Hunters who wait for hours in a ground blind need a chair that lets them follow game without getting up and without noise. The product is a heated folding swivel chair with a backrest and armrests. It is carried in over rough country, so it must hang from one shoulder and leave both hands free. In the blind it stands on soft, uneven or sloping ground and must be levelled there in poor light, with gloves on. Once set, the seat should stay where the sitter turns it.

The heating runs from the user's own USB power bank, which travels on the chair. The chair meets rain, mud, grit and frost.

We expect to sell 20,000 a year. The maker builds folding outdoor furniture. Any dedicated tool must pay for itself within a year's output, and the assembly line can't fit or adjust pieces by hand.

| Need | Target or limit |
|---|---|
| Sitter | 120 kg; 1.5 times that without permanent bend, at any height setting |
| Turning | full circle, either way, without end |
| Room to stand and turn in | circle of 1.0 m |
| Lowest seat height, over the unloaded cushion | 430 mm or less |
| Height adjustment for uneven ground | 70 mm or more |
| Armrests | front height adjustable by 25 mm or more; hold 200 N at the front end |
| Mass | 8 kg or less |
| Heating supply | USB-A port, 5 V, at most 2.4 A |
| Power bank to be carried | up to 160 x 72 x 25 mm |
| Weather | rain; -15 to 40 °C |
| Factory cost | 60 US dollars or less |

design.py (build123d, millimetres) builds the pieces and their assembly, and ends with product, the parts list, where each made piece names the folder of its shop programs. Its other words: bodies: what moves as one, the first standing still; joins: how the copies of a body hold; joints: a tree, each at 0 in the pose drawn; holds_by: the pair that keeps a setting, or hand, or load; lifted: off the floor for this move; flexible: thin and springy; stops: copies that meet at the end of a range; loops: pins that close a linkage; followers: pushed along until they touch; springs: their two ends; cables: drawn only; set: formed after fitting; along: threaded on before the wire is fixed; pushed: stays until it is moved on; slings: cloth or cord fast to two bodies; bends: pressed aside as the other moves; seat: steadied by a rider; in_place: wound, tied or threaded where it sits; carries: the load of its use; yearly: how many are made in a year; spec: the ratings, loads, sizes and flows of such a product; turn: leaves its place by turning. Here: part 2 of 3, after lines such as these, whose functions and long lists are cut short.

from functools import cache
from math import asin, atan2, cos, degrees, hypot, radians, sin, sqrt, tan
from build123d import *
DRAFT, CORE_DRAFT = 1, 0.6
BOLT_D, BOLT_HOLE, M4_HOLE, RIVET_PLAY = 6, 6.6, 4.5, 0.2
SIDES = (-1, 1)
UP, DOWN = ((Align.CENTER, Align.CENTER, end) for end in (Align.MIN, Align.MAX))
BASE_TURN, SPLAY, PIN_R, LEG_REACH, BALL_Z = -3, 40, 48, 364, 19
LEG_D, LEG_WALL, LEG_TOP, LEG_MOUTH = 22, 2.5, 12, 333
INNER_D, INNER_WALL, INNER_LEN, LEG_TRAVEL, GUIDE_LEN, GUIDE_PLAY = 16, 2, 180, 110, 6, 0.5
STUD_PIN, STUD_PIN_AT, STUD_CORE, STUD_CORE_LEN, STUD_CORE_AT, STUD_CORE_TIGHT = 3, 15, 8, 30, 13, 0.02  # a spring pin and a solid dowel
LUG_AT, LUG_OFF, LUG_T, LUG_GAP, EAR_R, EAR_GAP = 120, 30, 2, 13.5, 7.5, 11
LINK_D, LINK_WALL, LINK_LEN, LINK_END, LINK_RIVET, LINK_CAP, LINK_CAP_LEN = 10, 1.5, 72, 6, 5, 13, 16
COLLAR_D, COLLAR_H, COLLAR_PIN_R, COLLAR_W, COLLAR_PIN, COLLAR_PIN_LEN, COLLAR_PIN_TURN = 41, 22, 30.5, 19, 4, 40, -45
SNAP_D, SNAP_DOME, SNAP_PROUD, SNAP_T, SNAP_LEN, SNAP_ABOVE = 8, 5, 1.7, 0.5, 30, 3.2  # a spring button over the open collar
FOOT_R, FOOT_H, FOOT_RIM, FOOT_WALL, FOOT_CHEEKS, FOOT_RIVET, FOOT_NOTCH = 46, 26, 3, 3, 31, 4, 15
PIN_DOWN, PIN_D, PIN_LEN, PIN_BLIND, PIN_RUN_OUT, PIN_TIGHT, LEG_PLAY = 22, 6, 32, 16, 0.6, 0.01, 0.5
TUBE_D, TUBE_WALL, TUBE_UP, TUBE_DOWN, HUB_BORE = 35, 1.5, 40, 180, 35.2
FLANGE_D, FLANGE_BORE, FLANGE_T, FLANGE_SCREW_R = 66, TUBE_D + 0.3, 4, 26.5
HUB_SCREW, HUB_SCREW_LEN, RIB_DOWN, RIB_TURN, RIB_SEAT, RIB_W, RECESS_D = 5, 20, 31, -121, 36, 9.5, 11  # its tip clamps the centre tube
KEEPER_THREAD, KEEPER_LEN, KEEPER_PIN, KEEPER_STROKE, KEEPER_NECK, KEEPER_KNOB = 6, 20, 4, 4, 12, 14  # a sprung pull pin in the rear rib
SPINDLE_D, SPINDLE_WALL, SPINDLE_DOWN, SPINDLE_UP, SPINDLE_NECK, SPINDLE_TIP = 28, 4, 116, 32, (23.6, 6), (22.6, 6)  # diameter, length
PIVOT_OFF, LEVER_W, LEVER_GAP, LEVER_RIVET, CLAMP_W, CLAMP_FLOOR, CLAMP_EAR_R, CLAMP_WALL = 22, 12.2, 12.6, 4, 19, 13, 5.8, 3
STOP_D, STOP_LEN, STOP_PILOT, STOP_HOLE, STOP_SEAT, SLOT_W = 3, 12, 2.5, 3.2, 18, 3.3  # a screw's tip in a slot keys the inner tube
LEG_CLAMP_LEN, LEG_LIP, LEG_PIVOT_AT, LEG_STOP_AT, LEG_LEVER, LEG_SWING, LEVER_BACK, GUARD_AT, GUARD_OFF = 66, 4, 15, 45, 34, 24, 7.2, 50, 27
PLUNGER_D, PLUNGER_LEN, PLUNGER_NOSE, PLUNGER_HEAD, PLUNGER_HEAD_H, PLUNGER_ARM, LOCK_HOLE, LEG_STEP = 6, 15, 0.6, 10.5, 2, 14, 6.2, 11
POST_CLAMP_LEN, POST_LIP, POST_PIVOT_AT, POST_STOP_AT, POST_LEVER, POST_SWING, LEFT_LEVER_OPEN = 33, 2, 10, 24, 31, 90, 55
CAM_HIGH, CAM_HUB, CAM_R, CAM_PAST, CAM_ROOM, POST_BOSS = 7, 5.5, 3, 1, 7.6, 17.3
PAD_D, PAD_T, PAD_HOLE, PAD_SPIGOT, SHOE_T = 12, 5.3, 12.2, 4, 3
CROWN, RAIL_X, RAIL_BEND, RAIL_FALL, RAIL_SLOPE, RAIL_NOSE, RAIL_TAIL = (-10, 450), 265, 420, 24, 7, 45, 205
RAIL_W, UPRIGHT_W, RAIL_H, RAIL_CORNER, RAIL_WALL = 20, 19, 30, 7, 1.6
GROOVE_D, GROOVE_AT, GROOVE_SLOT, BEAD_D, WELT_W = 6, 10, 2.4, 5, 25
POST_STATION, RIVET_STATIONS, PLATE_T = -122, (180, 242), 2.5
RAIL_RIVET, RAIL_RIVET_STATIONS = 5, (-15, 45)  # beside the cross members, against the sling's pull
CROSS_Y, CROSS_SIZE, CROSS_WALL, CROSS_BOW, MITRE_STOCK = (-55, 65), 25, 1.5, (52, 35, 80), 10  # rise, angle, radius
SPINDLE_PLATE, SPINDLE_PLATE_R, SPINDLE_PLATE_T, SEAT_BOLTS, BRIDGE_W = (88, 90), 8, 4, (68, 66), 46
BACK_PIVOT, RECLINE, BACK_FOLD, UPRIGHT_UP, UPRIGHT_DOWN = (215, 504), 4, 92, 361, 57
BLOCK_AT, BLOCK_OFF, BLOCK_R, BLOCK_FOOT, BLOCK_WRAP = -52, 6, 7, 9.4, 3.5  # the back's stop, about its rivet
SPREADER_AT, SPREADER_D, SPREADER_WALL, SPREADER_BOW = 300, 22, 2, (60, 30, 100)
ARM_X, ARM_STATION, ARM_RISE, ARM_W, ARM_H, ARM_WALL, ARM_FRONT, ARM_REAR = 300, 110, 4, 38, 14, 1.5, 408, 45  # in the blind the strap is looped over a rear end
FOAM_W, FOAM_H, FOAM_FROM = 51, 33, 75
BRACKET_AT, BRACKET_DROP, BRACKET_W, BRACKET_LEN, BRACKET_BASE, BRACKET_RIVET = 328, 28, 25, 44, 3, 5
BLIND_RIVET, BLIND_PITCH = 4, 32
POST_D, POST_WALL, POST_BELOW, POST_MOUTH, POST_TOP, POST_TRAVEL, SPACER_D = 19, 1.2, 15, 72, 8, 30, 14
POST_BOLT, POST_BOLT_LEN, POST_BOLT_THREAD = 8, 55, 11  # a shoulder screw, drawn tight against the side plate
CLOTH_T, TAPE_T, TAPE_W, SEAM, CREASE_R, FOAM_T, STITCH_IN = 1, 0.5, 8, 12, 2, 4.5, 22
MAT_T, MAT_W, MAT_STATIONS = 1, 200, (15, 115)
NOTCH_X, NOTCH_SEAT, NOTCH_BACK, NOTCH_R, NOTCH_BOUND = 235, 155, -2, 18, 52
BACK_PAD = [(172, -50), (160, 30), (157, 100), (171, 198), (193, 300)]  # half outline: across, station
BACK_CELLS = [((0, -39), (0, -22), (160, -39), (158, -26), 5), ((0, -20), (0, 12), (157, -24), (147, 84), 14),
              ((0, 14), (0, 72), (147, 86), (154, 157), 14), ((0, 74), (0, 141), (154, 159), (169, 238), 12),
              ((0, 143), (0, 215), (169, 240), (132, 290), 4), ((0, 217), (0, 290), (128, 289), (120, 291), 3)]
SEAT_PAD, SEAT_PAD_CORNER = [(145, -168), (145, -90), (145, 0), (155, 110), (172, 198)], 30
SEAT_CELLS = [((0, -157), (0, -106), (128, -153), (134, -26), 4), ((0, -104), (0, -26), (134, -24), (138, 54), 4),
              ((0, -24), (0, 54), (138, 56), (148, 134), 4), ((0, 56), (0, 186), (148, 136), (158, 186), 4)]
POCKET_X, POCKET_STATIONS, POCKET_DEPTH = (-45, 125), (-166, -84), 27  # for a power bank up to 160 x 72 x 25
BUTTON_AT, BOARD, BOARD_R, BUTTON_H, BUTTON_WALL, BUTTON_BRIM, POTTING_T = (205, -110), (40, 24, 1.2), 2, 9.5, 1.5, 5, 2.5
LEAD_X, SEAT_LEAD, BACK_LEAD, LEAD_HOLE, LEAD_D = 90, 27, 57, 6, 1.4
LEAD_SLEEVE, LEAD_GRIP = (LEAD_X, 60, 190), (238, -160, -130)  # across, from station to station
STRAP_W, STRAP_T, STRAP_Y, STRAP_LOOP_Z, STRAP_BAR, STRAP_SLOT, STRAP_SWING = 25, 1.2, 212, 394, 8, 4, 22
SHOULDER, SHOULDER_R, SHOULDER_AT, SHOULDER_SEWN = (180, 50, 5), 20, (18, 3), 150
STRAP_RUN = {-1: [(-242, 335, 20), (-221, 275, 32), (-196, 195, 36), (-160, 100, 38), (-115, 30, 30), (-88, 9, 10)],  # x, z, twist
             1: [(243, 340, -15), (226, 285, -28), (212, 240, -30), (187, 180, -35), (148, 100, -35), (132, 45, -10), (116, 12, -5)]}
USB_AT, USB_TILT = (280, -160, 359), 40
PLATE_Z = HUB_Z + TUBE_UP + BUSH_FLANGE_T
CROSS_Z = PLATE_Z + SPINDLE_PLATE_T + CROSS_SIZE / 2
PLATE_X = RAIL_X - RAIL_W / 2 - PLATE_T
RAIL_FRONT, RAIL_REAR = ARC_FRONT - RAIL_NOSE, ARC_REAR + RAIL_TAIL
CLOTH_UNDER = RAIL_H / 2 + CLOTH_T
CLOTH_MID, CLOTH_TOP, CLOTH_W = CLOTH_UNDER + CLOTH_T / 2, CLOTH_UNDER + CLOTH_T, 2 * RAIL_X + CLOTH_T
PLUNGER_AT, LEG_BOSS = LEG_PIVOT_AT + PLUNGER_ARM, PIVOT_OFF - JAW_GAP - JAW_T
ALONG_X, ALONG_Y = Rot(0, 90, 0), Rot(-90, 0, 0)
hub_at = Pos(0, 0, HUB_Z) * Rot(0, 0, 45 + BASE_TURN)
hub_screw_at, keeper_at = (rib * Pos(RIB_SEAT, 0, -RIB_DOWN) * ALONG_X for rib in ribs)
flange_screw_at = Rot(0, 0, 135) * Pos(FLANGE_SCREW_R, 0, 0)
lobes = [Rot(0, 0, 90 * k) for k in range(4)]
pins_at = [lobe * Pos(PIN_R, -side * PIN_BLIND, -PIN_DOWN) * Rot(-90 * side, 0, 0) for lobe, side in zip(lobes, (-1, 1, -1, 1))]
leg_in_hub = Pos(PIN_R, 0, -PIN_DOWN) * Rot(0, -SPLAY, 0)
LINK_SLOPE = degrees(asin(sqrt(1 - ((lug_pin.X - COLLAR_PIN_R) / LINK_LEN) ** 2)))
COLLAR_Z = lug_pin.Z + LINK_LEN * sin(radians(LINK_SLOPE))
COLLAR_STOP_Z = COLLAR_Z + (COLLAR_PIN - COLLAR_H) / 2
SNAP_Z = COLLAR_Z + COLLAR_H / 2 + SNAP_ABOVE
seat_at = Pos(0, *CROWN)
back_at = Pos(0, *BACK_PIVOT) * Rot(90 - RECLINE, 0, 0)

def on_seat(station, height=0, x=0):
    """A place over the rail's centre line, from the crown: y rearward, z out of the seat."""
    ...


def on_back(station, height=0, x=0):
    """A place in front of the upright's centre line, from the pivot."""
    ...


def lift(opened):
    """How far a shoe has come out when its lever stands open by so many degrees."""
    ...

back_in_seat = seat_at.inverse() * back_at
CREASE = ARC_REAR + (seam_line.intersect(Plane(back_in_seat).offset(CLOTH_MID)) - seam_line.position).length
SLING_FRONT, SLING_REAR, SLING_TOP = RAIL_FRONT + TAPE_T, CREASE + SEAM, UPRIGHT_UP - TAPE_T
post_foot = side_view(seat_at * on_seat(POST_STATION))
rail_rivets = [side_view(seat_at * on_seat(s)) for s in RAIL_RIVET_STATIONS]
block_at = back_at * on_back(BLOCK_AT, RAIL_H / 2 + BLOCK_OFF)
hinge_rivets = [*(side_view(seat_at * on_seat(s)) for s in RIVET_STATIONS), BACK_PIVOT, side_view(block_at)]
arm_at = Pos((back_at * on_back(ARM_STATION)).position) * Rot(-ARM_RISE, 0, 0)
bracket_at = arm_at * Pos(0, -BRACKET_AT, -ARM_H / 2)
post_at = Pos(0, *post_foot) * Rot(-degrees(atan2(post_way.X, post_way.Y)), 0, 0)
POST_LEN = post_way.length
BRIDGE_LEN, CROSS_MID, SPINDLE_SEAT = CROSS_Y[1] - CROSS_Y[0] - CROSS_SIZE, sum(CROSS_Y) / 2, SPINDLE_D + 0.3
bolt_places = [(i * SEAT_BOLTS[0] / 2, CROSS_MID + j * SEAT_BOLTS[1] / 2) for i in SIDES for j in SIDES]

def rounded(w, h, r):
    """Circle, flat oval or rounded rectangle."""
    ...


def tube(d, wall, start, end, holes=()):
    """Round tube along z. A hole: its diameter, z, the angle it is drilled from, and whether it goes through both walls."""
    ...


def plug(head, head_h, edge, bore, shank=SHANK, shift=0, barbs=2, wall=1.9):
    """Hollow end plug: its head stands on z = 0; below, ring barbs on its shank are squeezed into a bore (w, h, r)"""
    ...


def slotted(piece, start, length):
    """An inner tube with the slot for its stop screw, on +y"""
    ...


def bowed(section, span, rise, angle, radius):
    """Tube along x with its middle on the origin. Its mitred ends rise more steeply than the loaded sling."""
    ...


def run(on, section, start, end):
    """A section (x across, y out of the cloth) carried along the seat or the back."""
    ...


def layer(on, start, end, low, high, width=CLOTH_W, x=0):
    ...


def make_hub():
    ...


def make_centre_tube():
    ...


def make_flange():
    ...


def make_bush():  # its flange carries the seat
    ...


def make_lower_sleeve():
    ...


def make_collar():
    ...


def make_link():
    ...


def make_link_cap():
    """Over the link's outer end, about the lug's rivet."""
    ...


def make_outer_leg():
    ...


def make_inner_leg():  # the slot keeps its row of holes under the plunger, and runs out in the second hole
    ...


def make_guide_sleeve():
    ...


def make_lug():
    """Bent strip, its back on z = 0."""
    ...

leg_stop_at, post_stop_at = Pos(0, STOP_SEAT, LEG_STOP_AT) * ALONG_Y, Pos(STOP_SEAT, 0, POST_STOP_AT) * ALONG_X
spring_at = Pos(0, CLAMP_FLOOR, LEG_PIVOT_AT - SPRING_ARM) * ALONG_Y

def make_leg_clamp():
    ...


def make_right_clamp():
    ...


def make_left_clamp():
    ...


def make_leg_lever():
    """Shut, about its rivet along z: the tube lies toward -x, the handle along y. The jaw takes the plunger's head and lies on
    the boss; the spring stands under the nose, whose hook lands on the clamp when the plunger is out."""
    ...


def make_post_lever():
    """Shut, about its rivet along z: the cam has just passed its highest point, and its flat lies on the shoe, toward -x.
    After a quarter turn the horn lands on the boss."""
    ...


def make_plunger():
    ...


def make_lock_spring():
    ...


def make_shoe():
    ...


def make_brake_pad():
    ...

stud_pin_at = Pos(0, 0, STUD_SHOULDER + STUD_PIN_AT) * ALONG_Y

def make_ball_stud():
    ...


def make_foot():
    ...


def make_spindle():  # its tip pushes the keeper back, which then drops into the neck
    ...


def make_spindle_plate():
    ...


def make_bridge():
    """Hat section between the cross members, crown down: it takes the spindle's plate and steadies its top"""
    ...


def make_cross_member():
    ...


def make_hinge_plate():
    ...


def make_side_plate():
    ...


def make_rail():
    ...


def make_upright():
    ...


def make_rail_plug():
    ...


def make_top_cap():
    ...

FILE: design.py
def make_stop_block():
    """Saddle for the upright's foot, toward -z. It sits on a rivet along x, and stands on the rail, toward -y."""
    reach = BLOCK_OFF + BLOCK_WRAP
    with BuildPart() as p:
        with BuildSketch():
            with Locations((0, (BLOCK_R - BLOCK_FOOT) / 2)):
                Rectangle(RAIL_W - 0.5, BLOCK_R + BLOCK_FOOT)
        extrude(amount=reach, both=True, taper=CORE_DRAFT)
        split(bisect_by=Plane.XY.offset(BLOCK_R), keep=Keep.BOTTOM)
        fillet(p.edges().group_by(Axis.Z)[-1].sort_by(Axis.Y)[-1], BLOCK_R - 1)
        extrude(Pos(0, 0, -BLOCK_OFF - RAIL_H / 2) * Plane.XZ.location * rounded(UPRIGHT_W, RAIL_H, RAIL_CORNER), RAIL_H, both=True, mode=Mode.SUBTRACT)
        with BuildSketch(Pos(0, 3.1 - BLOCK_FOOT, BLOCK_R - 3)):  # cored
            SlotOverall(RAIL_W - 6, 2)
        extrude(amount=-2 * reach, taper=-CORE_DRAFT, mode=Mode.SUBTRACT)
        with Locations(ALONG_X):
            Hole((BOLT_D + RIVET_PLAY / 2) / 2)
    return p.part


SPREADER_SPAN = 2 * RAIL_X - UPRIGHT_W


def make_spreader():
    with BuildSketch() as s:
        Circle(SPREADER_D / 2)
        Circle(SPREADER_D / 2 - SPREADER_WALL, mode=Mode.SUBTRACT)
    return bowed(s.sketch, SPREADER_SPAN, *SPREADER_BOW)

# Arms: built along z, which points forward; y is up

INNER_POST_HOLES = [(BRACKET_RIVET + RIVET_PLAY, POST_LEN, 0, True)]
SLOT_TOP = POST_MOUTH - POST_STOP_AT


def make_arm_bar():
    with BuildPart() as p:
        with BuildSketch(Plane.XY.offset(-ARM_REAR)):
            SlotOverall(ARM_W, ARM_H)
            SlotOverall(ARM_W - 2 * ARM_WALL, ARM_H - 2 * ARM_WALL, mode=Mode.SUBTRACT)
        extrude(amount=ARM_REAR + ARM_FRONT)
        with Locations(ALONG_X):
            Hole(BOLT_HOLE / 2)
        with Locations([Pos(0, 0, BRACKET_AT + end * BLIND_PITCH / 2) * ALONG_Y for end in SIDES]):
            Cylinder((BLIND_RIVET + RIVET_PLAY) / 2, ARM_H, align=DOWN, mode=Mode.SUBTRACT)
    return p.part


def make_arm_plug():
    return plug((ARM_W, ARM_H, ARM_H / 2), 5, 4, (ARM_W - 2 * ARM_WALL, ARM_H - 2 * ARM_WALL, ARM_H / 2 - ARM_WALL))


WINDOW = (BRACKET_W + 1, BRACKET_LEN + 1, 4)


def foam_section():
    with BuildSketch() as s:
        RectangleRounded(FOAM_W, FOAM_H, FOAM_H / 2 - 0.5)
        SlotOverall(ARM_W, ARM_H, mode=Mode.SUBTRACT)
    return s.sketch


def make_arm_foam():
    with BuildPart() as p:
        extrude(Pos(0, 0, FOAM_FROM) * foam_section(), ARM_FRONT - FOAM_FROM)
        extrude(Plane.XZ * Pos(0, BRACKET_AT, ARM_H / 2 - 1) * rounded(*WINDOW), FOAM_H, mode=Mode.SUBTRACT)
    return p.part


def make_bracket():
    """Its seat lies on z = 0, its cheeks stand up."""
    eye, base = BRACKET_DROP - ARM_H / 2, BRACKET_BASE
    with BuildPart() as p:
        with BuildSketch(Plane.YZ):
            Polygon((-BRACKET_LEN / 2, 0), (BRACKET_LEN / 2, 0), (BRACKET_LEN / 2, base), (8, eye + 9), (-8, eye + 9), (-BRACKET_LEN / 2, base), align=None)
            fillet(vertices().group_by(Axis.Y)[-1], 7)
        extrude(amount=BRACKET_W, both=True)
        extrude(rounded(BRACKET_W + 2 * eye * tan(radians(CORE_DRAFT)), BRACKET_LEN, 4), 2 * eye, taper=CORE_DRAFT, mode=Mode.INTERSECT)
        with BuildSketch(Plane.XY.offset(base)):
            Rectangle(INNER_D + 0.3, 2 * BRACKET_LEN)
        extrude(amount=2 * eye, taper=-CORE_DRAFT, mode=Mode.SUBTRACT)
        with GridLocations(0, BLIND_PITCH, 1, 2):
            Hole((BLIND_RIVET + RIVET_PLAY) / 2)
        with Locations(Pos(0, 0, eye) * ALONG_X):
            Hole((BRACKET_RIVET + RIVET_PLAY) / 2)
    return p.part


def post_holes(side):
    return [(POST_BOLT + RIVET_PLAY, 0, 0, True), (PAD_HOLE, POST_MOUTH - POST_PIVOT_AT, 90 - 90 * side, False), (STOP_HOLE, SLOT_TOP, 90, False)]


def make_left_post():
    return tube(POST_D, POST_WALL, -POST_BELOW, POST_MOUTH - POST_LIP, post_holes(-1))


def make_right_post():
    return tube(POST_D, POST_WALL, -POST_BELOW, POST_MOUTH - POST_LIP, post_holes(1))


def make_inner_post():
    return slotted(tube(INNER_D, INNER_WALL, POST_BOLT / 2, POST_LEN + POST_TOP, INNER_POST_HOLES), SLOT_TOP - POST_TRAVEL, POST_TRAVEL)


def spacer(gap, saddle_r, bore):
    """Its flat end lies on z = 0; its saddle takes a tube along y, gap away."""
    with BuildPart() as p:
        Cone(SPACER_D / 2, SPACER_D / 2 - 0.3, gap + 3, align=UP)
        with Locations(Pos(0, 0, gap + saddle_r) * ALONG_Y):
            Cylinder(saddle_r, 2 * SPACER_D, mode=Mode.SUBTRACT)
        Cone(bore / 2 + 0.5, bore / 2 + 0.2, gap + 3, align=UP, mode=Mode.SUBTRACT)
    return p.part


POST_SPACER_X, ARM_SPACER_X = RAIL_X + RAIL_W / 2 + 0.2, RAIL_X + UPRIGHT_W / 2 + 0.2


def make_post_spacer():
    return spacer(ARM_X - POST_D / 2 - POST_SPACER_X, POST_D / 2, POST_BOLT)


def make_arm_spacer():
    return spacer(ARM_X - ARM_W / 2 - ARM_SPACER_X, ARM_H / 2, BOLT_D)


# Cloth and heating

def notch(on, side, grow=0):
    """The cut-out at a hinge."""
    station, toward = (NOTCH_SEAT, 1) if on is on_seat else (NOTCH_BACK, -1)
    size = 100 + 2 * grow
    return on(station + toward * 50, CLOTH_MID - 2 * SEAM, side * (NOTCH_X + 50)) * rounded(size, size, NOTCH_R + grow)


def cut_cloth(on, lead_station):
    """What the die takes out of a panel: both cut-outs, and the hole for the heater's lead"""
    with BuildPart() as p:
        extrude([face for side in SIDES for face in notch(on, side).faces()], 4 * SEAM)
        with Locations(on(lead_station, CLOTH_MID, LEAD_X)):
            Cylinder(LEAD_HOLE / 2, 3 * CLOTH_T)
    return p.part


def make_seat_sling():
    with BuildPart() as p:
        add(layer(on_seat, SLING_FRONT, SLING_REAR, CLOTH_UNDER, CLOTH_TOP))
        add(cut_cloth(on_seat, SEAT_LEAD), mode=Mode.SUBTRACT)
    return p.part


def make_back_sling():
    """Its foot turns rearward and is sewn to the seat's panel."""
    corners = [on_back(SLING_TOP, CLOTH_MID).position, *((back_in_seat.inverse() * on_seat(s, CLOTH_MID + CLOTH_T)).position for s in (CREASE, SLING_REAR))]
    with BuildPart() as p:
        with BuildLine() as path:
            FilletPolyline(corners, radius=CREASE_R)
        with BuildSketch(on_back(SLING_TOP, CLOTH_MID) * Rot(90, 0, 0)):
            Rectangle(CLOTH_W, CLOTH_T)
        sweep(path=path.wire())
        add(cut_cloth(on_back, BACK_LEAD), mode=Mode.SUBTRACT)
    return p.part


def make_notch_binding():
    """Tape folded over the edge of a cut-out, which lies toward +x and -y."""
    with BuildPart() as p:
        with BuildLine() as edge:
            FilletPolyline((0, -NOTCH_BOUND), (0, 0), (CLOTH_W / 2 - NOTCH_X, 0), radius=NOTCH_R)
        with BuildSketch(Plane.XZ.offset(NOTCH_BOUND)):
            with Locations(((TAPE_T - TAPE_W) / 2, 0)):
                Rectangle(TAPE_W + TAPE_T, CLOTH_T + 2 * TAPE_T)
            Rectangle(TAPE_W, CLOTH_T, align=(Align.MAX, Align.CENTER), mode=Mode.SUBTRACT)
        sweep(path=edge.wire())
    return p.part


def make_edge_binding():
    """Tape folded over an edge of the sling, which lies on the origin and runs on toward +y."""
    with BuildPart() as p:
        with BuildSketch(Plane.YZ):
            for r, mode in ((CLOTH_T / 2 + TAPE_T, Mode.ADD), (CLOTH_T / 2, Mode.SUBTRACT)):
                SlotCenterPoint((TAPE_W, 0), (0, 0), 2 * r, mode=mode)
            Rectangle(2 * TAPE_W, TAPE_W, mode=Mode.INTERSECT)
        extrude(amount=CLOTH_W / 2, both=True)
    return p.part


def welt(on, side, start, end):
    """The bead lies in the groove, the flap is sewn under the sling"""
    with BuildSketch() as s:
        with Locations((0, GROOVE_AT + (GROOVE_D - BEAD_D) / 2 - 0.1)):
            Circle(BEAD_D / 2)
        x = side * CLOTH_T / 2
        Polygon((x, GROOVE_AT), (x, CLOTH_UNDER), (-side * WELT_W, CLOTH_UNDER), (-side * WELT_W, RAIL_H / 2), (-x, RAIL_H / 2), (-x, GROOVE_AT), align=None)
    return run(on, s.sketch, start + TAPE_W + 1, end - TAPE_W - 1)


def make_left_welt():
    return welt(on_seat, -1, RAIL_FRONT, NOTCH_SEAT)


def make_right_welt():
    return welt(on_seat, 1, RAIL_FRONT, NOTCH_SEAT)


def make_back_welt():
    return welt(on_back, 1, NOTCH_BACK, UPRIGHT_UP)


def stitching(on, start, end):
    """The row of stitches that holds a welt's flap."""
    return layer(on, start + TAPE_W + 1, end - TAPE_W - 1, CLOTH_TOP, CLOTH_TOP + 0.3, 0.8)


def pad_outline(on, inset=0):
    """A pad as seen from above or from the front."""
    rows = SEAT_PAD if on is on_seat else BACK_PAD
    stations = [rows[0][1] + inset, *(s for _, s in rows[1:-1]), rows[-1][1] - inset]
    side = [(x - inset, on(s, CLOTH_TOP).position.Y) for (x, _), s in zip(rows, stations)]
    with BuildSketch() as s:
        with BuildLine():
            Spline(side)
            mirror(about=Plane.YZ)
            for x, y in (side[0], side[-1]):
                Line((-x, y), (x, y))
        make_face()
        if on is on_seat:
            fillet(s.vertices().group_by(Axis.Y)[0], SEAT_PAD_CORNER - inset)
    return s.sketch


@cache
def pad_layer(on, low, high, inset=0):
    rows = SEAT_PAD if on is on_seat else BACK_PAD
    with BuildPart() as p:
        add(layer(on, rows[0][1] - 9, rows[-1][1] + 9, CLOTH_TOP + low, CLOTH_TOP + high))
        extrude(Pos(0, 0, -100) * pad_outline(on, inset), 200, dir=(0, 0, 1), mode=Mode.INTERSECT)
    return p.part


def pillow(on, a0, b0, a1, b1, rise, base, wider=0):
    """A swelling between the seams a and b, full at their start and flat at their end."""
    sections = []
    for k in range(7):
        t = k / 6
        a, b = (Vector(p) + (Vector(q) - Vector(p)) * t for p, q in ((a0, a1), (b0, b1)))
        mid, out, grown = (a + b) / 2, rise / abs(rise), (b - a).normalized() * wider * (1 - t)
        ends = [on(p.Y, base - out * 0.5, p.X).position for p in (a - grown, b + grown)]
        arcs = [Edge.make_three_point_arc(ends[0], on(mid.Y, base + h, mid.X).position, ends[1]) for h in (rise * (1 - t ** 5) - out * 0.2, -out * 1.5)]
        sections.append(Wire(arcs))
    return Solid.make_loft(sections)

@cache
def pillows(on, base, wider=0):
    halves = [pillow(on, *cell, CLOTH_TOP + base, wider) for cell in (SEAT_CELLS if on is on_seat else BACK_CELLS)]
    return [half.fuse(half.mirror(Plane.YZ)) for half in halves]


PAD_H = TAPE_T + FOAM_T


@cache
def quilted(on):
    with BuildPart() as p:
        add(pad_layer(on, TAPE_T, PAD_H))
        add(pillows(on, PAD_H))
    return p.part


@cache
def mat_room(on):
    """The mat lies on the foam, right under the cover, so that the foam keeps its heat in"""
    with BuildPart() as p:
        add(layer(on, *MAT_STATIONS, CLOTH_TOP + PAD_H - MAT_T, CLOTH_TOP + 6 * PAD_H, MAT_W))
        add(pillows(on, PAD_H - MAT_T, -MAT_T / 2), mode=Mode.SUBTRACT)
    return p.part


def pad_foam(on, lead_station):  # pressed to its quilted shape; mat and cover are bonded on all over
    with BuildPart() as p:
        add(quilted(on))
        add(mat_room(on), mode=Mode.SUBTRACT)
        with Locations(on(lead_station, CLOTH_TOP, LEAD_X).position):
            Cylinder(LEAD_HOLE / 2, 6 * PAD_H, mode=Mode.SUBTRACT)
    return p.part


def mat(on):
    with BuildPart() as p:
        add(quilted(on))
        add(mat_room(on), mode=Mode.INTERSECT)
    return p.part


def pad_cover(on):
    with BuildPart() as p:
        add(pad_layer(on, PAD_H, PAD_H + CLOTH_T))
        add(pillows(on, PAD_H + CLOTH_T, CLOTH_T / 2))
        add(pillows(on, PAD_H), mode=Mode.SUBTRACT)
    return p.part


def pad_binding(on):
    with BuildPart() as p:
        add(pad_layer(on, 0, PAD_H + CLOTH_T + TAPE_T, -TAPE_T))
        add([pad_layer(on, TAPE_T, PAD_H + CLOTH_T), pad_layer(on, -1, 2 * PAD_H, TAPE_W)], mode=Mode.SUBTRACT)
    return p.part


def make_seat_foam():
    return pad_foam(on_seat, SEAT_LEAD)


def make_back_foam():
    return pad_foam(on_back, BACK_LEAD)


def make_seat_cover():
    return pad_cover(on_seat)


def make_back_cover():
    return pad_cover(on_back)


def make_seat_mat():
    return mat(on_seat)


def make_back_mat():
    return mat(on_back)


def pocket_layer(low, high, grow):
    (floor, mouth), (start, end) = POCKET_X, POCKET_STATIONS
    return layer(on_seat, start - grow, end + grow, CLOTH_UNDER + low, CLOTH_UNDER + high, mouth - floor + 2 * grow + SEAM, (mouth + floor + SEAM) / 2)


def pocket_shape(grow):
    """The pocket's inside under a plate, or its outside if grown by the cloth."""
    with BuildPart() as p:
        add([pocket_layer(-grow, SEAM, TAPE_W), pocket_layer(-POCKET_DEPTH - grow, 0, grow)])
        fillet(p.edges().filter_by(lambda edge: edge.is_interior), CREASE_R + CLOTH_T - grow)
    return p.part


def make_pocket():  # for the power bank
    with BuildPart() as p:
        add(pocket_shape(CLOTH_T))
        add(pocket_shape(0), mode=Mode.SUBTRACT)
        split(bisect_by=Plane.YZ.offset(POCKET_X[1]), keep=Keep.BOTTOM)
    return p.part


def make_pocket_strap():  # elastic, sewn across the pocket's mouth; it is pulled aside for the power bank
    mouth, middle, floor = POCKET_X[1], sum(POCKET_STATIONS) / 2, CLOTH_UNDER - POCKET_DEPTH - CLOTH_T
    top = [(mouth + 2 * SEAM, CLOTH_UNDER), (mouth, CLOTH_UNDER), (mouth, floor), (mouth - 2 * SEAM, floor)]
    with BuildSketch() as s:
        Polygon(*top, (top[3][0], floor - CLOTH_T), (mouth + CLOTH_T, floor - CLOTH_T), (mouth + CLOTH_T, CLOTH_UNDER - CLOTH_T),
                (top[0][0], CLOTH_UNDER - CLOTH_T), align=None)
    return run(on_seat, s.sketch, middle - STRAP_W / 2, middle + STRAP_W / 2)


def lead_tape(x, start, end):  # sewn tight over a lead under the seat
    with BuildSketch() as s:
        with Locations((x, CLOTH_UNDER)):
            for w, h, mode in ((SEAM, TAPE_T, Mode.ADD), (4.2, LEAD_D + 0.7, Mode.ADD), (3.2, LEAD_D + 0.2, Mode.SUBTRACT)):
                Rectangle(w, h, align=(Align.CENTER, Align.MAX), mode=mode)
    return run(on_seat, s.sketch, start, end)


def make_lead_sleeve():
    return lead_tape(*LEAD_SLEEVE)


def make_lead_grip():
    return lead_tape(*LEAD_GRIP)


def make_board():
    with BuildPart() as p:
        extrude(rounded(*BOARD[:2], BOARD_R), BOARD[2])
    return p.part


SWITCH_H, WIRE_X, WIRE_Y, WIRE_Z, WIRE_HOLE, TERMINAL_PITCH = 2.5, 16, 5, 5.9, LEAD_D - 0.1, 4.2  # each core is tight in its hole
TERMINALS = [(-WIRE_X, WIRE_Y), (WIRE_X, -WIRE_Y), (WIRE_X, WIRE_Y)]  # supply, seat mat, back mat
lead_ways = [Pos(x, y + side * TERMINAL_PITCH / 2, WIRE_Z) * Rot(0, 90 * x / WIRE_X, 0) for x, y in TERMINALS for side in SIDES]
BOARD_TOP, BOARD_SEAT = POTTING_T + BOARD[2], (BOARD[0] + 0.2, BOARD[1] + 0.2, BOARD_R + 0.1)


def make_button():  # sewn on by its brim; a pip under its crown works the switch
    w, h, _ = BOARD
    with BuildPart() as p:
        extrude(rounded(w + 2 * (BUTTON_WALL + BUTTON_BRIM), h + 2 * (BUTTON_WALL + BUTTON_BRIM), 8), BUTTON_WALL)
        extrude(rounded(w + 2 * BUTTON_WALL, h + 2 * BUTTON_WALL, 4), BUTTON_H, taper=DRAFT)
        fillet(p.edges().group_by(Axis.Z)[-1], 1.5)
        extrude(rounded(*BOARD_SEAT), BOARD_TOP, mode=Mode.SUBTRACT)
        extrude(rounded(w - 1.5, h - 1.5, 2), BUTTON_H - BUTTON_WALL, taper=DRAFT, mode=Mode.SUBTRACT)
        with Locations((0, 0, BOARD_TOP + SWITCH_H + 0.5)):
            Cone(1.5, 2, BUTTON_H - BOARD_TOP - SWITCH_H - 1, align=UP)
        with Locations((0, 0, BUTTON_H)):
            Cone(6, 5.5, 1, align=UP)
        with Locations(lead_ways):
            Cylinder(WIRE_HOLE / 2, 10, align=UP, mode=Mode.SUBTRACT)
    return p.part


def make_potting():  # poured over the board's back and its solder joints, it seals the button
    with BuildPart() as p:
        extrude(rounded(*BOARD_SEAT), POTTING_T)
    return p.part


def strap_places(side):
    """Places down one half of the webbing, from its loop to the shoulder pad: z along it, y across it."""
    rows = [(side * (PLATE_X + PLATE_T / 2), STRAP_LOOP_Z - 5, 0), *STRAP_RUN[side], (SHOULDER_AT[0] + side * SHOULDER_SEWN / 2, SHOULDER_AT[1], 0)]
    ways = [Vector(0, 0, -1), *(Vector(b[0] - a[0], 0, b[1] - a[1]) for a, b in zip(rows, rows[2:])), Vector(-side, 0, 0)]
    return [Plane((x, STRAP_Y, z), Vector(0, 1, 0).cross(way), way).location * Rot(0, 0, twist) for (x, z, twist), way in zip(rows, ways)]


def make_strap():
    with BuildPart() as p:
        with Locations((SHOULDER_AT[0], STRAP_Y, SHOULDER_AT[1])):
            Box(SHOULDER_SEWN, STRAP_W, STRAP_T)
        for side in SIDES:
            with BuildSketch(*strap_places(side)):
                Rectangle(STRAP_T, STRAP_W)
            loft()
        with BuildSketch(Plane.XZ.offset(-STRAP_Y)):  # each end is sewn round the bar under a slot
            with GridLocations(2 * PLATE_X + PLATE_T, 0, 2, 1), Locations((0, STRAP_LOOP_Z)):
                RectangleRounded(PLATE_T + 2 * STRAP_T, STRAP_BAR + 2 * STRAP_T + 0.8, STRAP_T)
                Rectangle(PLATE_T + 0.1, STRAP_BAR + 0.1, mode=Mode.SUBTRACT)
        extrude(amount=STRAP_W / 2, both=True)
    return p.part


def make_shoulder_pad():
    with BuildPart() as p:
        extrude(rounded(*SHOULDER[:2], SHOULDER_R), SHOULDER[2])
    return p.part


# Bought parts

def make_adjuster():
    """The webbing passes under its end bars and is sewn round the middle one; drawn with one ply"""
    with BuildPart() as p:
        extrude(Plane.YZ * rounded(STRAP_W + 8, 24, 4), 3, both=True)
        Box(STRAP_T + 0.2, STRAP_W + 1.5, 30, mode=Mode.SUBTRACT)
        with Locations((-5, 0, 0), (5, 0, -12), (5, 0, 12)):
            Box(10, STRAP_W + 1.5, 16, mode=Mode.SUBTRACT)
    return p.part


def make_usb_body():
    with BuildPart() as p:
        Box(9, 8, 16)
        fillet(p.edges(), 1.5)
        with Locations((0, 0, 8)):
            Cone(2.8, 2.2, 8, align=UP)
    return p.part


def make_usb_shell():  # USB type A, 12 x 4.5
    with BuildPart() as p:
        with Locations((-4.5, 0, 0)):
            Box(12, 4.5, 12, align=(Align.MAX, Align.CENTER, Align.CENTER))
    return p.part


def rivet(d, grip):  # semi-tubular and clinched to length, so that it crushes no tube and locks no pivot; drawn solid
    with BuildPart() as p:
        with BuildSketch(Plane.XZ):
            with BuildLine():
                Polyline((0.875 * d, 0), (d / 2, 0), (d / 2, -grip), (0.875 * d, -grip))
                for z, out in ((0, 1), (-grip, -1)):
                    RadiusArc((0.875 * d, z), (0, z + out * 0.6 * d), -out * 0.94 * d)
                Line((0, 0.6 * d), (0, -grip - 0.6 * d))
            make_face()
        revolve(axis=Axis.Z)
    return p.part


def make_blind_rivet():  # ISO 15983, as set
    with BuildPart() as p:
        Cone(BLIND_RIVET, 0.6 * BLIND_RIVET, 1.3, align=UP)
        Cylinder(BLIND_RIVET / 2, BRACKET_BASE + ARM_WALL, align=DOWN)
        with Locations((0, 0, -BRACKET_BASE - ARM_WALL)):
            Cone(BLIND_RIVET / 2, 0.7 * BLIND_RIVET, 3, align=DOWN)
    return p.part


def round_plug(d, wall):  # ribbed tube insert
    return plug((d, d, d / 2), 2, 1, (d - 2 * wall, d - 2 * wall, d / 2 - wall))


def make_snap_button():  # V-spring with a drawn button toward +x, as it sits in the centre tube
    wall, tip = sqrt((TUBE_D / 2 - TUBE_WALL) ** 2 - (SNAP_D / 2 + 1) ** 2), TUBE_D / 2 + SNAP_PROUD
    with BuildPart() as p:
        with BuildSketch(Plane.XZ):
            with BuildLine():
                x = wall - SNAP_T / 2
                FilletPolyline((x, -SNAP_D / 2 - 1), (x, SNAP_D / 2 + 2), (0, SNAP_LEN + 4), (-x, SNAP_D / 2 + 2), (-x, 0), radius=3)
                offset(amount=SNAP_T / 2)
            make_face()
        extrude(amount=SNAP_D / 2 + 1, both=True)
        for less, mode in ((0, Mode.ADD), (SNAP_T, Mode.SUBTRACT)):
            with BuildSketch(Plane.XY):
                with Locations((tip - SNAP_DOME, 0)):
                    Circle(SNAP_DOME - less)
                with Locations((wall - SNAP_T - less, 0)):
                    Rectangle(SNAP_D, SNAP_D / 2 - less, align=Align.MIN, mode=Mode.INTERSECT)
            revolve(axis=Axis.X, mode=mode)
    return p.part


def make_keeper_body():  # its spring and stops are inside
    with BuildPart() as p:
        with BuildSketch():
            RegularPolygon(4, 6, major_radius=False)
        extrude(amount=KEEPER_NECK)
        Cylinder(KEEPER_THREAD / 2, KEEPER_LEN, align=DOWN)
        Hole(KEEPER_PIN / 2 + 0.05)
    return p.part


def make_keeper_pin():
    with BuildPart() as p:
        with Locations((0, 0, KEEPER_NECK)):
            Cone(4, KEEPER_KNOB / 2, 8, align=UP)
            Cylinder(KEEPER_PIN / 2, KEEPER_NECK + KEEPER_LEN + KEEPER_STROKE, align=DOWN)
        with Locations((0, 0, KEEPER_NECK + 8)):
            Cylinder(KEEPER_KNOB / 2, 4, align=UP)
        fillet(p.edges().group_by(Axis.Z)[-1], 1.5)
    return p.part


def make_post_bolt():
    with BuildPart() as p:
        add(screw(BOLT_D, POST_BOLT_LEN + POST_BOLT_THREAD, 12, 3.3))
        Cylinder(POST_BOLT / 2, POST_BOLT_LEN, align=DOWN)
    return p.part


def spring_pin(d, length):  # as squeezed in its hole, without its slit
    return tube(d, d / 5, -length / 2, length / 2)


def screw(d, length, head_d, head_h):
    with BuildPart() as p:
        Cylinder(head_d / 2, head_h, align=UP)
        fillet(p.edges().group_by(Axis.Z)[-1], min(0.8 * head_h, 0.28 * head_d) if head_h < d else 0.1 * d)
        Cylinder(d / 2, length, align=DOWN)
        chamfer(p.edges().group_by(Axis.Z)[0], 0.1 * d)
        with BuildSketch(Plane.XY.offset(head_h)):
            RegularPolygon(0.33 * d, 6, major_radius=False)
        extrude(amount=-0.6 * head_h, mode=Mode.SUBTRACT)
    return p.part


def make_nut():
    with BuildPart() as p:
        with BuildSketch():
            RegularPolygon(5, 6, major_radius=False)
        extrude(amount=5.2)
        Cylinder(4.5, 7, align=UP)
        Hole(BOLT_D / 2)
    return p.part


def pin(d, length):
    with BuildPart() as p:
        Cylinder(d / 2, length, align=UP)
        chamfer(p.edges().filter_by(GeomType.CIRCLE), 0.1 * d)
    return p.part


# Where the pieces stand

legs_at = [hub_at * lobe * leg_in_hub for lobe in lobes]
mouths_at = [leg * Pos(0, 0, -LEG_MOUTH) for leg in legs_at]
balls_at = [leg * Pos(0, 0, -LEG_REACH) for leg in legs_at]
feet_at = [ball * Rot(0, SPLAY, 0) * Pos(0, 0, -BALL_Z) for ball in balls_at]
links_at = [hub_at * lobe * Pos(COLLAR_PIN_R, 0, COLLAR_Z) * Rot(0, 90 + LINK_SLOPE, 0) for lobe in lobes]
arms_at = [Pos(side * ARM_X, 0, 0) * arm_at * Rot(90, 0, 0) for side in SIDES]
posts_at = [Pos(side * ARM_X, 0, 0) * post_at for side in SIDES]
collars_at = [post * Pos(0, 0, POST_MOUTH) * Rot(0, 0, 90 * side) * Rot(180, 0, 0) for post, side in zip(posts_at, SIDES)]
cams_at = [collar * Pos(0, 0, POST_PIVOT_AT) for collar in collars_at]
levers_at = [at * Pos(0, PIVOT_OFF, 0) * Plane.YZ.location for at in (*(m * Pos(0, 0, LEG_PIVOT_AT) for m in mouths_at), *cams_at)]
plungers_at = [m * Pos(0, PIVOT_OFF - PLUNGER_HEAD_H, PLUNGER_AT) * ALONG_Y for m in mouths_at]
shoes_at = [cam * Pos(0, PIVOT_OFF - CAM_HIGH - SHOE_T + lift(opened), 0) * ALONG_Y for cam, opened in zip(cams_at, (LEFT_LEVER_OPEN, 0))]
stops_at = [*(m * leg_stop_at for m in mouths_at), *(p * Pos(0, STOP_SEAT, SLOT_TOP) * ALONG_Y for p in posts_at)]
collar_pin_at = hub_at * Rot(0, 0, COLLAR_PIN_TURN) * Pos(0, 0, COLLAR_STOP_Z) * ALONG_X
snap_at = hub_at * Rot(0, 0, COLLAR_PIN_TURN + 90) * Pos(0, 0, SNAP_Z)
button_at = seat_at * on_seat(BUTTON_AT[1], CLOTH_UNDER - 0.2, BUTTON_AT[0]) * Rot(0, 180, 0)
usb_at = Pos(USB_AT) * Rot(0, -USB_TILT, 0)
outward = [Rot(0, 90 * side, 0) for side in SIDES]
pivots = [(ARM_W / 2, ARM_X - RAIL_X + UPRIGHT_W / 2, arms_at), (POST_D / 2, ARM_X - PLATE_X, posts_at)]

if __name__ == "__main__":
    outer_leg, inner_leg, guide_sleeve, lug, link = make_outer_leg(), make_inner_leg(), make_guide_sleeve(), make_lug(), make_link()
    leg_clamp, leg_lever, post_lever, plunger, ball_stud, foot = make_leg_clamp(), make_leg_lever(), make_post_lever(), make_plunger(), make_ball_stud(), make_foot()
    cross_member, side_plate, hinge_plate, seat_rail, upright = make_cross_member(), make_side_plate(), make_hinge_plate(), make_rail(), make_upright()
    end_plug, top_cap, stop_block, arm_bar, arm_plug, arm_foam = make_rail_plug(), make_top_cap(), make_stop_block(), make_arm_bar(), make_arm_plug(), make_arm_foam()
    bracket, inner_post, post_plug, post_spacer, arm_spacer = make_bracket(), make_inner_post(), round_plug(POST_D, POST_WALL), make_post_spacer(), make_arm_spacer()
    edge_binding, notch_binding, back_welt, nut = make_edge_binding(), make_notch_binding(), make_back_welt(), make_nut()
    assembly = Compound(children=[
        hub_at * make_hub(),  # Hub-1
        hub_at * make_centre_tube(),  # Centre tube-1
        hub_at * make_flange(),  # Flange-1
        hub_at * flange_screw_at * Pos(0, 0, FLANGE_T) * screw(4, 10, 7.6, 2.2),  # Flange screw-1
        hub_at * hub_screw_at * Pos(0, 0, TUBE_D / 2 + HUB_SCREW_LEN - RIB_SEAT) * screw(HUB_SCREW, HUB_SCREW_LEN, 9.5, 2.75),  # Hub screw-1
        hub_at * keeper_at * make_keeper_body(),  # Keeper body-1
        hub_at * keeper_at * make_keeper_pin(),  # Keeper pin-1
        hub_at * Pos(0, 0, -TUBE_DOWN) * Rot(180, 0, 0) * round_plug(TUBE_D, TUBE_WALL),  # Tube plug-1

        hub_at * Pos(0, 0, TUBE_UP) * make_bush(),  # Bush-1
        Pos(0, 0, PLATE_Z - SPINDLE_DOWN + SPINDLE_TIP[1]) * Rot(180, 0, 0) * make_lower_sleeve(),  # Lower sleeve-1
        *[hub_at * at * pin(PIN_D, PIN_LEN) for at in pins_at],  # Leg pin
        hub_at * Pos(0, 0, COLLAR_Z) * make_collar(),  # Collar-1
        collar_pin_at * spring_pin(COLLAR_PIN, COLLAR_PIN_LEN),  # Collar pin-1
        snap_at * make_snap_button(),  # Snap button-1
        *[at * link for at in links_at],  # Link
        *[at * Pos(0, 0, LINK_LEN) * make_link_cap() for at in links_at],  # Link cap
        *[at * Pos(0, COLLAR_W / 2, 0) * ALONG_Y * rivet(LINK_RIVET, COLLAR_W) for at in links_at],  # Collar rivet
        *[at * Pos(0, LUG_GAP / 2 + LUG_T, LINK_LEN) * ALONG_Y * rivet(LINK_RIVET, LUG_GAP + 2 * LUG_T) for at in links_at],  # Lug rivet
        *[at * outer_leg for at in legs_at],  # Outer leg
        *[at * Pos(-LEG_D / 2, 0, -LUG_AT) * Rot(0, -90, 0) * lug for at in legs_at],  # Lug
        *[at * leg_clamp for at in mouths_at],  # Leg clamp
        *[at * leg_lever for at in levers_at[:4]],  # Leg lever
        *[at * inner_leg for at in mouths_at],  # Inner leg
        *[at * Pos(0, 0, INNER_LEN) * guide_sleeve for at in mouths_at],  # Guide sleeve
        *[at * ball_stud for at in balls_at],  # Ball stud
        *[at * stud_pin_at * spring_pin(STUD_PIN, INNER_D) for at in balls_at],  # Stud pin
        *[at * Pos(0, 0, STUD_CORE_AT) * pin(STUD_CORE, STUD_CORE_LEN) for at in balls_at],  # Stud core
        *[at * foot for at in feet_at],  # Foot
        *[at * Pos(0, FOOT_CHEEKS / 2, BALL_Z) * ALONG_Y * rivet(FOOT_RIVET, FOOT_CHEEKS) for at in feet_at],  # Foot rivet
        *[at * plunger for at in plungers_at],  # Plunger
        *[at * spring_at * make_lock_spring() for at in mouths_at],  # Lock spring
        *[at * make_shoe() for at in shoes_at],  # Shoe
        *[at * make_brake_pad() for at in shoes_at],  # Brake pad
        *[at * Pos(0, 0, CLAMP_W / 2 + 0.06) * rivet(LEVER_RIVET, CLAMP_W + 0.12) for at in levers_at],  # Lever rivet
        *[at * screw(STOP_D, STOP_LEN, 5.6, 2.2) for at in stops_at],  # Stop screw
        Pos(0, 0, PLATE_Z) * make_spindle(),  # Spindle-1
        Pos(0, 0, PLATE_Z) * make_spindle_plate(),  # Spindle plate-1
        Pos(0, 0, PLATE_Z + SPINDLE_UP) * round_plug(SPINDLE_D, SPINDLE_WALL),  # Spindle plug-1
        Pos(0, CROSS_MID, CROSS_Z + CROSS_SIZE / 2) * Rot(180, 0, -90) * make_bridge(),  # Bridge-1
        *[Pos(0, y, CROSS_Z) * cross_member for y in CROSS_Y],  # Cross member
        *[Pos(x, y, PLATE_Z) * Rot(180, 0, 0) * screw(BOLT_D, 16, 10.5, 3.3) for x, y in bolt_places],  # Seat bolt
        *[Pos(x, y, PLATE_Z + SPINDLE_PLATE_T + PLATE_T) * nut for x, y in bolt_places],  # Nut
        *[Pos(x, *BACK_PIVOT) * Plane.YZ.location * side_plate for x in (-PLATE_X - PLATE_T, PLATE_X)],  # Side plate
        *[Pos(side * (RAIL_X + (RAIL_W + PLATE_T) / 2) - PLATE_T / 2, *BACK_PIVOT) * Plane.YZ.location * hinge_plate for side in SIDES],  # Hinge plate
        *[Pos(side * RAIL_X + RAIL_W / 2 + PLATE_T, *at) * ALONG_X * rivet(BOLT_D, RAIL_W + 2 * PLATE_T) for side in SIDES for at in hinge_rivets],  # Hinge rivet
        *[Pos(side * (RAIL_X + RAIL_W / 2), *at) * out * rivet(RAIL_RIVET, RAIL_W + PLATE_T) for side, out in zip(SIDES, outward) for at in rail_rivets],  # Rail rivet
        *[Pos(side * RAIL_X, *CROWN) * seat_rail for side in SIDES],  # Rail
        *[seat_at * on_seat(s, 0, side * RAIL_X) * Rot(90, turn, 0) * end_plug for side in SIDES for s, turn in ((RAIL_FRONT, 0), (RAIL_REAR, 180))],  # Rail plug
        *[back_at * Pos(side * RAIL_X, 0, 0) * upright for side in SIDES],  # Upright
        *[back_at * Pos(side * RAIL_X, UPRIGHT_UP, 0) * Rot(90, 180, 0) * top_cap for side in SIDES],  # Top cap
        *[back_at * Pos(side * RAIL_X, -UPRIGHT_DOWN, 0) * Rot(90, 0, 0) * top_cap for side in SIDES],  # Heel
        *[Pos(side * RAIL_X, 0, 0) * block_at * stop_block for side in SIDES],  # Stop block
        back_at * Pos(0, SPREADER_AT, -SPREADER_BOW[0]) * make_spreader(),  # Spreader-1
        *[at * arm_bar for at in arms_at],  # Arm bar
        *[at * arm_foam for at in arms_at],  # Arm foam
        *[at * end * arm_plug for at in arms_at for end in (Pos(0, 0, ARM_FRONT), Pos(0, 0, -ARM_REAR) * Rot(180, 0, 0))],  # Arm plug
        *[Pos(side * ARM_X, 0, 0) * bracket_at * Rot(180, 0, 0) * bracket for side in SIDES],  # Bracket
        *[Pos(side * ARM_X, 0, 0) * bracket_at * Pos(0, end * BLIND_PITCH / 2, -BRACKET_BASE) * Rot(180, 0, 0) * make_blind_rivet() for side in SIDES for end in SIDES],  # Blind rivet
        *[at * Pos(BRACKET_W / 2 + 0.05, 0, POST_LEN) * ALONG_X * rivet(BRACKET_RIVET, BRACKET_W + 0.1) for at in posts_at],  # Bracket rivet
        posts_at[0] * make_left_post(),  # Left post-1
        posts_at[1] * make_right_post(),  # Right post-1
        collars_at[0] * make_left_clamp(),  # Left clamp-1
        collars_at[1] * make_right_clamp(),  # Right clamp-1
        *[at * Rot(0, 0, -turn) * post_lever for at, turn in zip(levers_at[4:], (LEFT_LEVER_OPEN, 0))],  # Post lever
        *[at * inner_post for at in posts_at],  # Inner post
        *[at * Pos(0, 0, -POST_BELOW) * Rot(180, 0, 0) * post_plug for at in posts_at],  # Post plug
        *[Pos(side * POST_SPACER_X, 0, 0) * post_at * out * Rot(0, 0, 90) * post_spacer for side, out in zip(SIDES, outward)],  # Post spacer
        *[Pos(side * ARM_SPACER_X, 0, 0) * arm_at * out * arm_spacer for side, out in zip(SIDES, outward)],  # Arm spacer
        *[Pos(side * (PLATE_X + PLATE_T + POST_BOLT_LEN), *post_foot) * out * make_post_bolt() for side, out in zip(SIDES, outward)],  # Post bolt
        *[at * out * Pos(0, 0, ARM_W / 2 + 0.1) * screw(BOLT_D, 75, 10, 6) for at, out in zip(arms_at, outward)],  # Arm bolt
        *[at * out * Pos(0, 0, -depth) * Rot(180, 0, 0) * nut for _, depth, places in pivots for at, out in zip(places, outward)],  # Nut
        seat_at * make_seat_sling(),  # Seat sling-1
        back_at * make_back_sling(),  # Back sling-1
        seat_at * on_seat(RAIL_FRONT + 2 * TAPE_T, CLOTH_MID) * edge_binding,  # Edge binding-1
        back_at * on_back(UPRIGHT_UP - 2 * TAPE_T, CLOTH_MID) * Rot(0, 0, 180) * edge_binding,  # Edge binding-2
        *[seat_at * on_seat(NOTCH_SEAT, CLOTH_MID, side * NOTCH_X) * Rot(180, 90 - 90 * side, 0) * notch_binding for side in SIDES],  # Notch binding
        *[back_at * on_back(NOTCH_BACK, CLOTH_MID, side * NOTCH_X) * Rot(0, 90 - 90 * side, 0) * notch_binding for side in SIDES],  # Notch binding
        Pos(-RAIL_X, *CROWN) * make_left_welt(),  # Left welt-1
        Pos(RAIL_X, *CROWN) * make_right_welt(),  # Right welt-1
        *[back_at * at * back_welt for at in (Pos(-RAIL_X, NOTCH_BACK + UPRIGHT_UP, 0) * Rot(0, 0, 180), Pos(RAIL_X, 0, 0))],  # Back welt
        *[Pos(side * (RAIL_X - STITCH_IN), *CROWN) * stitching(on_seat, RAIL_FRONT, NOTCH_SEAT) for side in SIDES],  # Seat stitching
        *[back_at * Pos(side * (RAIL_X - STITCH_IN), 0, 0) * stitching(on_back, NOTCH_BACK, UPRIGHT_UP) for side in SIDES],  # Back stitching
        seat_at * make_seat_mat(),  # Seat mat-1
        seat_at * make_seat_foam(),  # Seat foam-1
        seat_at * make_seat_cover(),  # Seat cover-1
        seat_at * pad_binding(on_seat),  # Seat pad binding-1
        back_at * make_back_mat(),  # Back mat-1
        back_at * make_back_foam(),  # Back foam-1
        back_at * make_back_cover(),  # Back cover-1
        back_at * pad_binding(on_back),  # Back pad binding-1
        seat_at * make_pocket(),  # Pocket-1
        seat_at * make_pocket_strap(),  # Pocket strap-1
        seat_at * make_lead_sleeve(),  # Lead sleeve-1
        seat_at * make_lead_grip(),  # Lead grip-1
        button_at * Pos(0, 0, POTTING_T) * make_board(),  # Board-1
        button_at * make_potting(),  # Potting-1
        button_at * make_button(),  # Button-1
        usb_at * make_usb_body(),  # USB plug-1
        usb_at * make_usb_shell(),  # USB shell-1
        Pos() * make_strap(),  # Strap-1
        Pos(SHOULDER_AT[0], STRAP_Y, SHOULDER_AT[1] + STRAP_T / 2) * make_shoulder_pad(),  # Shoulder pad-1
        strap_places(1)[3] * make_adjuster(),  # Adjuster-1
    ])


def copies(*names):
    """'Rail*2' stands for Rail-1 and Rail-2, a bare name for its only copy."""
    found = []
    for name in names:
        piece, _, count = name.partition("*")
        found += [name] if "-" in name else [f"{piece}-{n + 1}" for n in range(int(count or 1))]
    return found


def point(place, x=0, y=0, z=0):
    return list((place * Pos(x, y, z)).position)


def way(place, x=0, y=0, z=0):
    return list((place * Pos(x, y, z)).position - place.position)


def put(copy, direction=None, travel=40):
    names = [copy] if isinstance(copy, str) else copy
    return {"put": names, "from": direction, "travel": travel} if direction else {"put": names}


def group(name, *steps):
    return {"group": name, "steps": list(steps)}


def joint(name, kind, on, moves, place, axis, **more):
    return {"name": name, "type": kind, "on": on, "moves": moves, "at": point(place), "axis": way(place, *axis), **more}


def lead(*route):
    """The two cores of a lead, from the board's terminals on side by side: each stop is a body, a place and the way through it."""
    return [{"d": LEAD_D, "finish": "black rubber", "through": [[body, point(place, y=side * (1.5 if k > 1 else TERMINAL_PITCH) / 2), way(place, *to)]
                                                             for k, (body, place, to) in enumerate(route)]} for side in SIDES]


def under_tape(x, station):
    return seat_at * on_seat(station, CLOTH_UNDER - LEAD_D / 2 - 0.1, x) * Rot(0, 0, 90)


MAT_UNDER = CLOTH_TOP + PAD_H - MAT_T
X, Y, Z, BELOW = (1, 0, 0), (0, 1, 0), (0, 0, 1), (0, 0, -1)
GREY, BLACK, RED, MESH = "#85868a paint", "#222224 plastic", "#ee4a58 plastic", "#1c1c1e fabric"
STEEL, FRAME, NYLON, FILLED, EXTRUDED = "mild steel S235", "structural steel S355", "PA6", "PA6-GF30", "aluminium 6063-T6"
made = {
    (FRAME, GREY): ["Centre tube", "Outer leg", "Inner leg", "Link", "Spindle", "Bridge", "Cross member", "Side plate", "Left post", "Right post", "Inner post"],
    (STEEL, GREY): ["Flange", "Lug", "Spindle plate", "Hinge plate"],
    ("steel DC01", "zinc steel"): ["Shoe"],
    (EXTRUDED, GREY): ["Rail", "Upright"],
    ("aluminium 6061-T6", GREY): ["Spreader", "Arm bar"],
    ("aluminium A380", "#222224 paint"): ["Hub"],
    (FILLED, BLACK): ["Collar", "Leg clamp", "Leg lever", "Foot", "Stop block", "Bracket", "Left clamp", "Right clamp", "Post lever"],
    (FILLED, RED): ["Ball stud", "Post spacer", "Arm spacer"],
    ("acetal (POM)", BLACK): ["Bush", "Lower sleeve"],
    (NYLON, BLACK): ["Guide sleeve", "Link cap"],
    ("TPU", BLACK): ["Brake pad"],
    ("LDPE", BLACK): ["Top cap"],
    ("LDPE", RED): ["Rail plug", "Arm plug"],
    ("stainless steel 304", "stainless steel"): ["Plunger", "Lock spring"],
    ("silicone", "clear"): ["Button"],
    ("fabric", "#77705f fabric"): ["Seat sling", "Back sling"],
    ("fabric", MESH): ["Seat cover", "Back cover", "Pocket", "Shoulder pad"],
    ("foam", "#2b2b2d foam"): ["Seat foam", "Back foam", "Arm foam"],
    ("FR4", "green"): ["Board"],
}
hardware = {"Flange screw": "ISO7380 M4x10", "Hub screw": "ISO7380 M5x20",  # both with a locking patch
            "Seat bolt": "ISO7380 M6x16", "Arm bolt": "ISO4762 M6x75", "Nut": "ISO7040 M6",
            "Leg pin": "ISO2338 6x32", "Stud core": "ISO2338 8x30", "Collar rivet": "RIVET 5x19", "Lug rivet": "RIVET 5x17.5", "Foot rivet": "RIVET 4x31",
            "Bracket rivet": "RIVET 5x25", "Hinge rivet": "RIVET 6x25", "Rail rivet": "RIVET 5x22.5"}
spring_pins = {"Stud pin": "3x16", "Collar pin": "4x40"}
inserts = {"Tube plug": (TUBE_D, TUBE_WALL), "Post plug": (POST_D, POST_WALL), "Spindle plug": (SPINDLE_D, SPINDLE_WALL)}
by_the_metre = {"binding tape 20 mm": ["Edge binding", "Notch binding", "Seat pad binding", "Back pad binding", "Lead sleeve", "Lead grip"],
                "keder welt 5 mm": ["Left welt", "Right welt", "Back welt"], "webbing 25 mm": ["Strap"], "elastic webbing 25 mm": ["Pocket strap"],
                "polyester sewing thread": ["Seat stitching", "Back stitching"]}
KEEPER = {"bought": "sprung indexing plunger M6, pin 4 x 4, with knob", "material": "stainless steel 303", "finish": "blackened steel"}
MAT = {"bought": "carbon fibre heating mat 5 V 5 W with thermal cut-out at 40 +/- 3 C", "material": "felt", "finish": MESH, "grams": 15}
ARMS_LOW = {"arm height 1": 0, "arm height 2": 0}
USB = "USB-A plug 5 V 2.4 A, right-angle, moulded on its lead"

product = {
    "name": "Heated folding swivel hunting chair",
    "yearly": 20000,
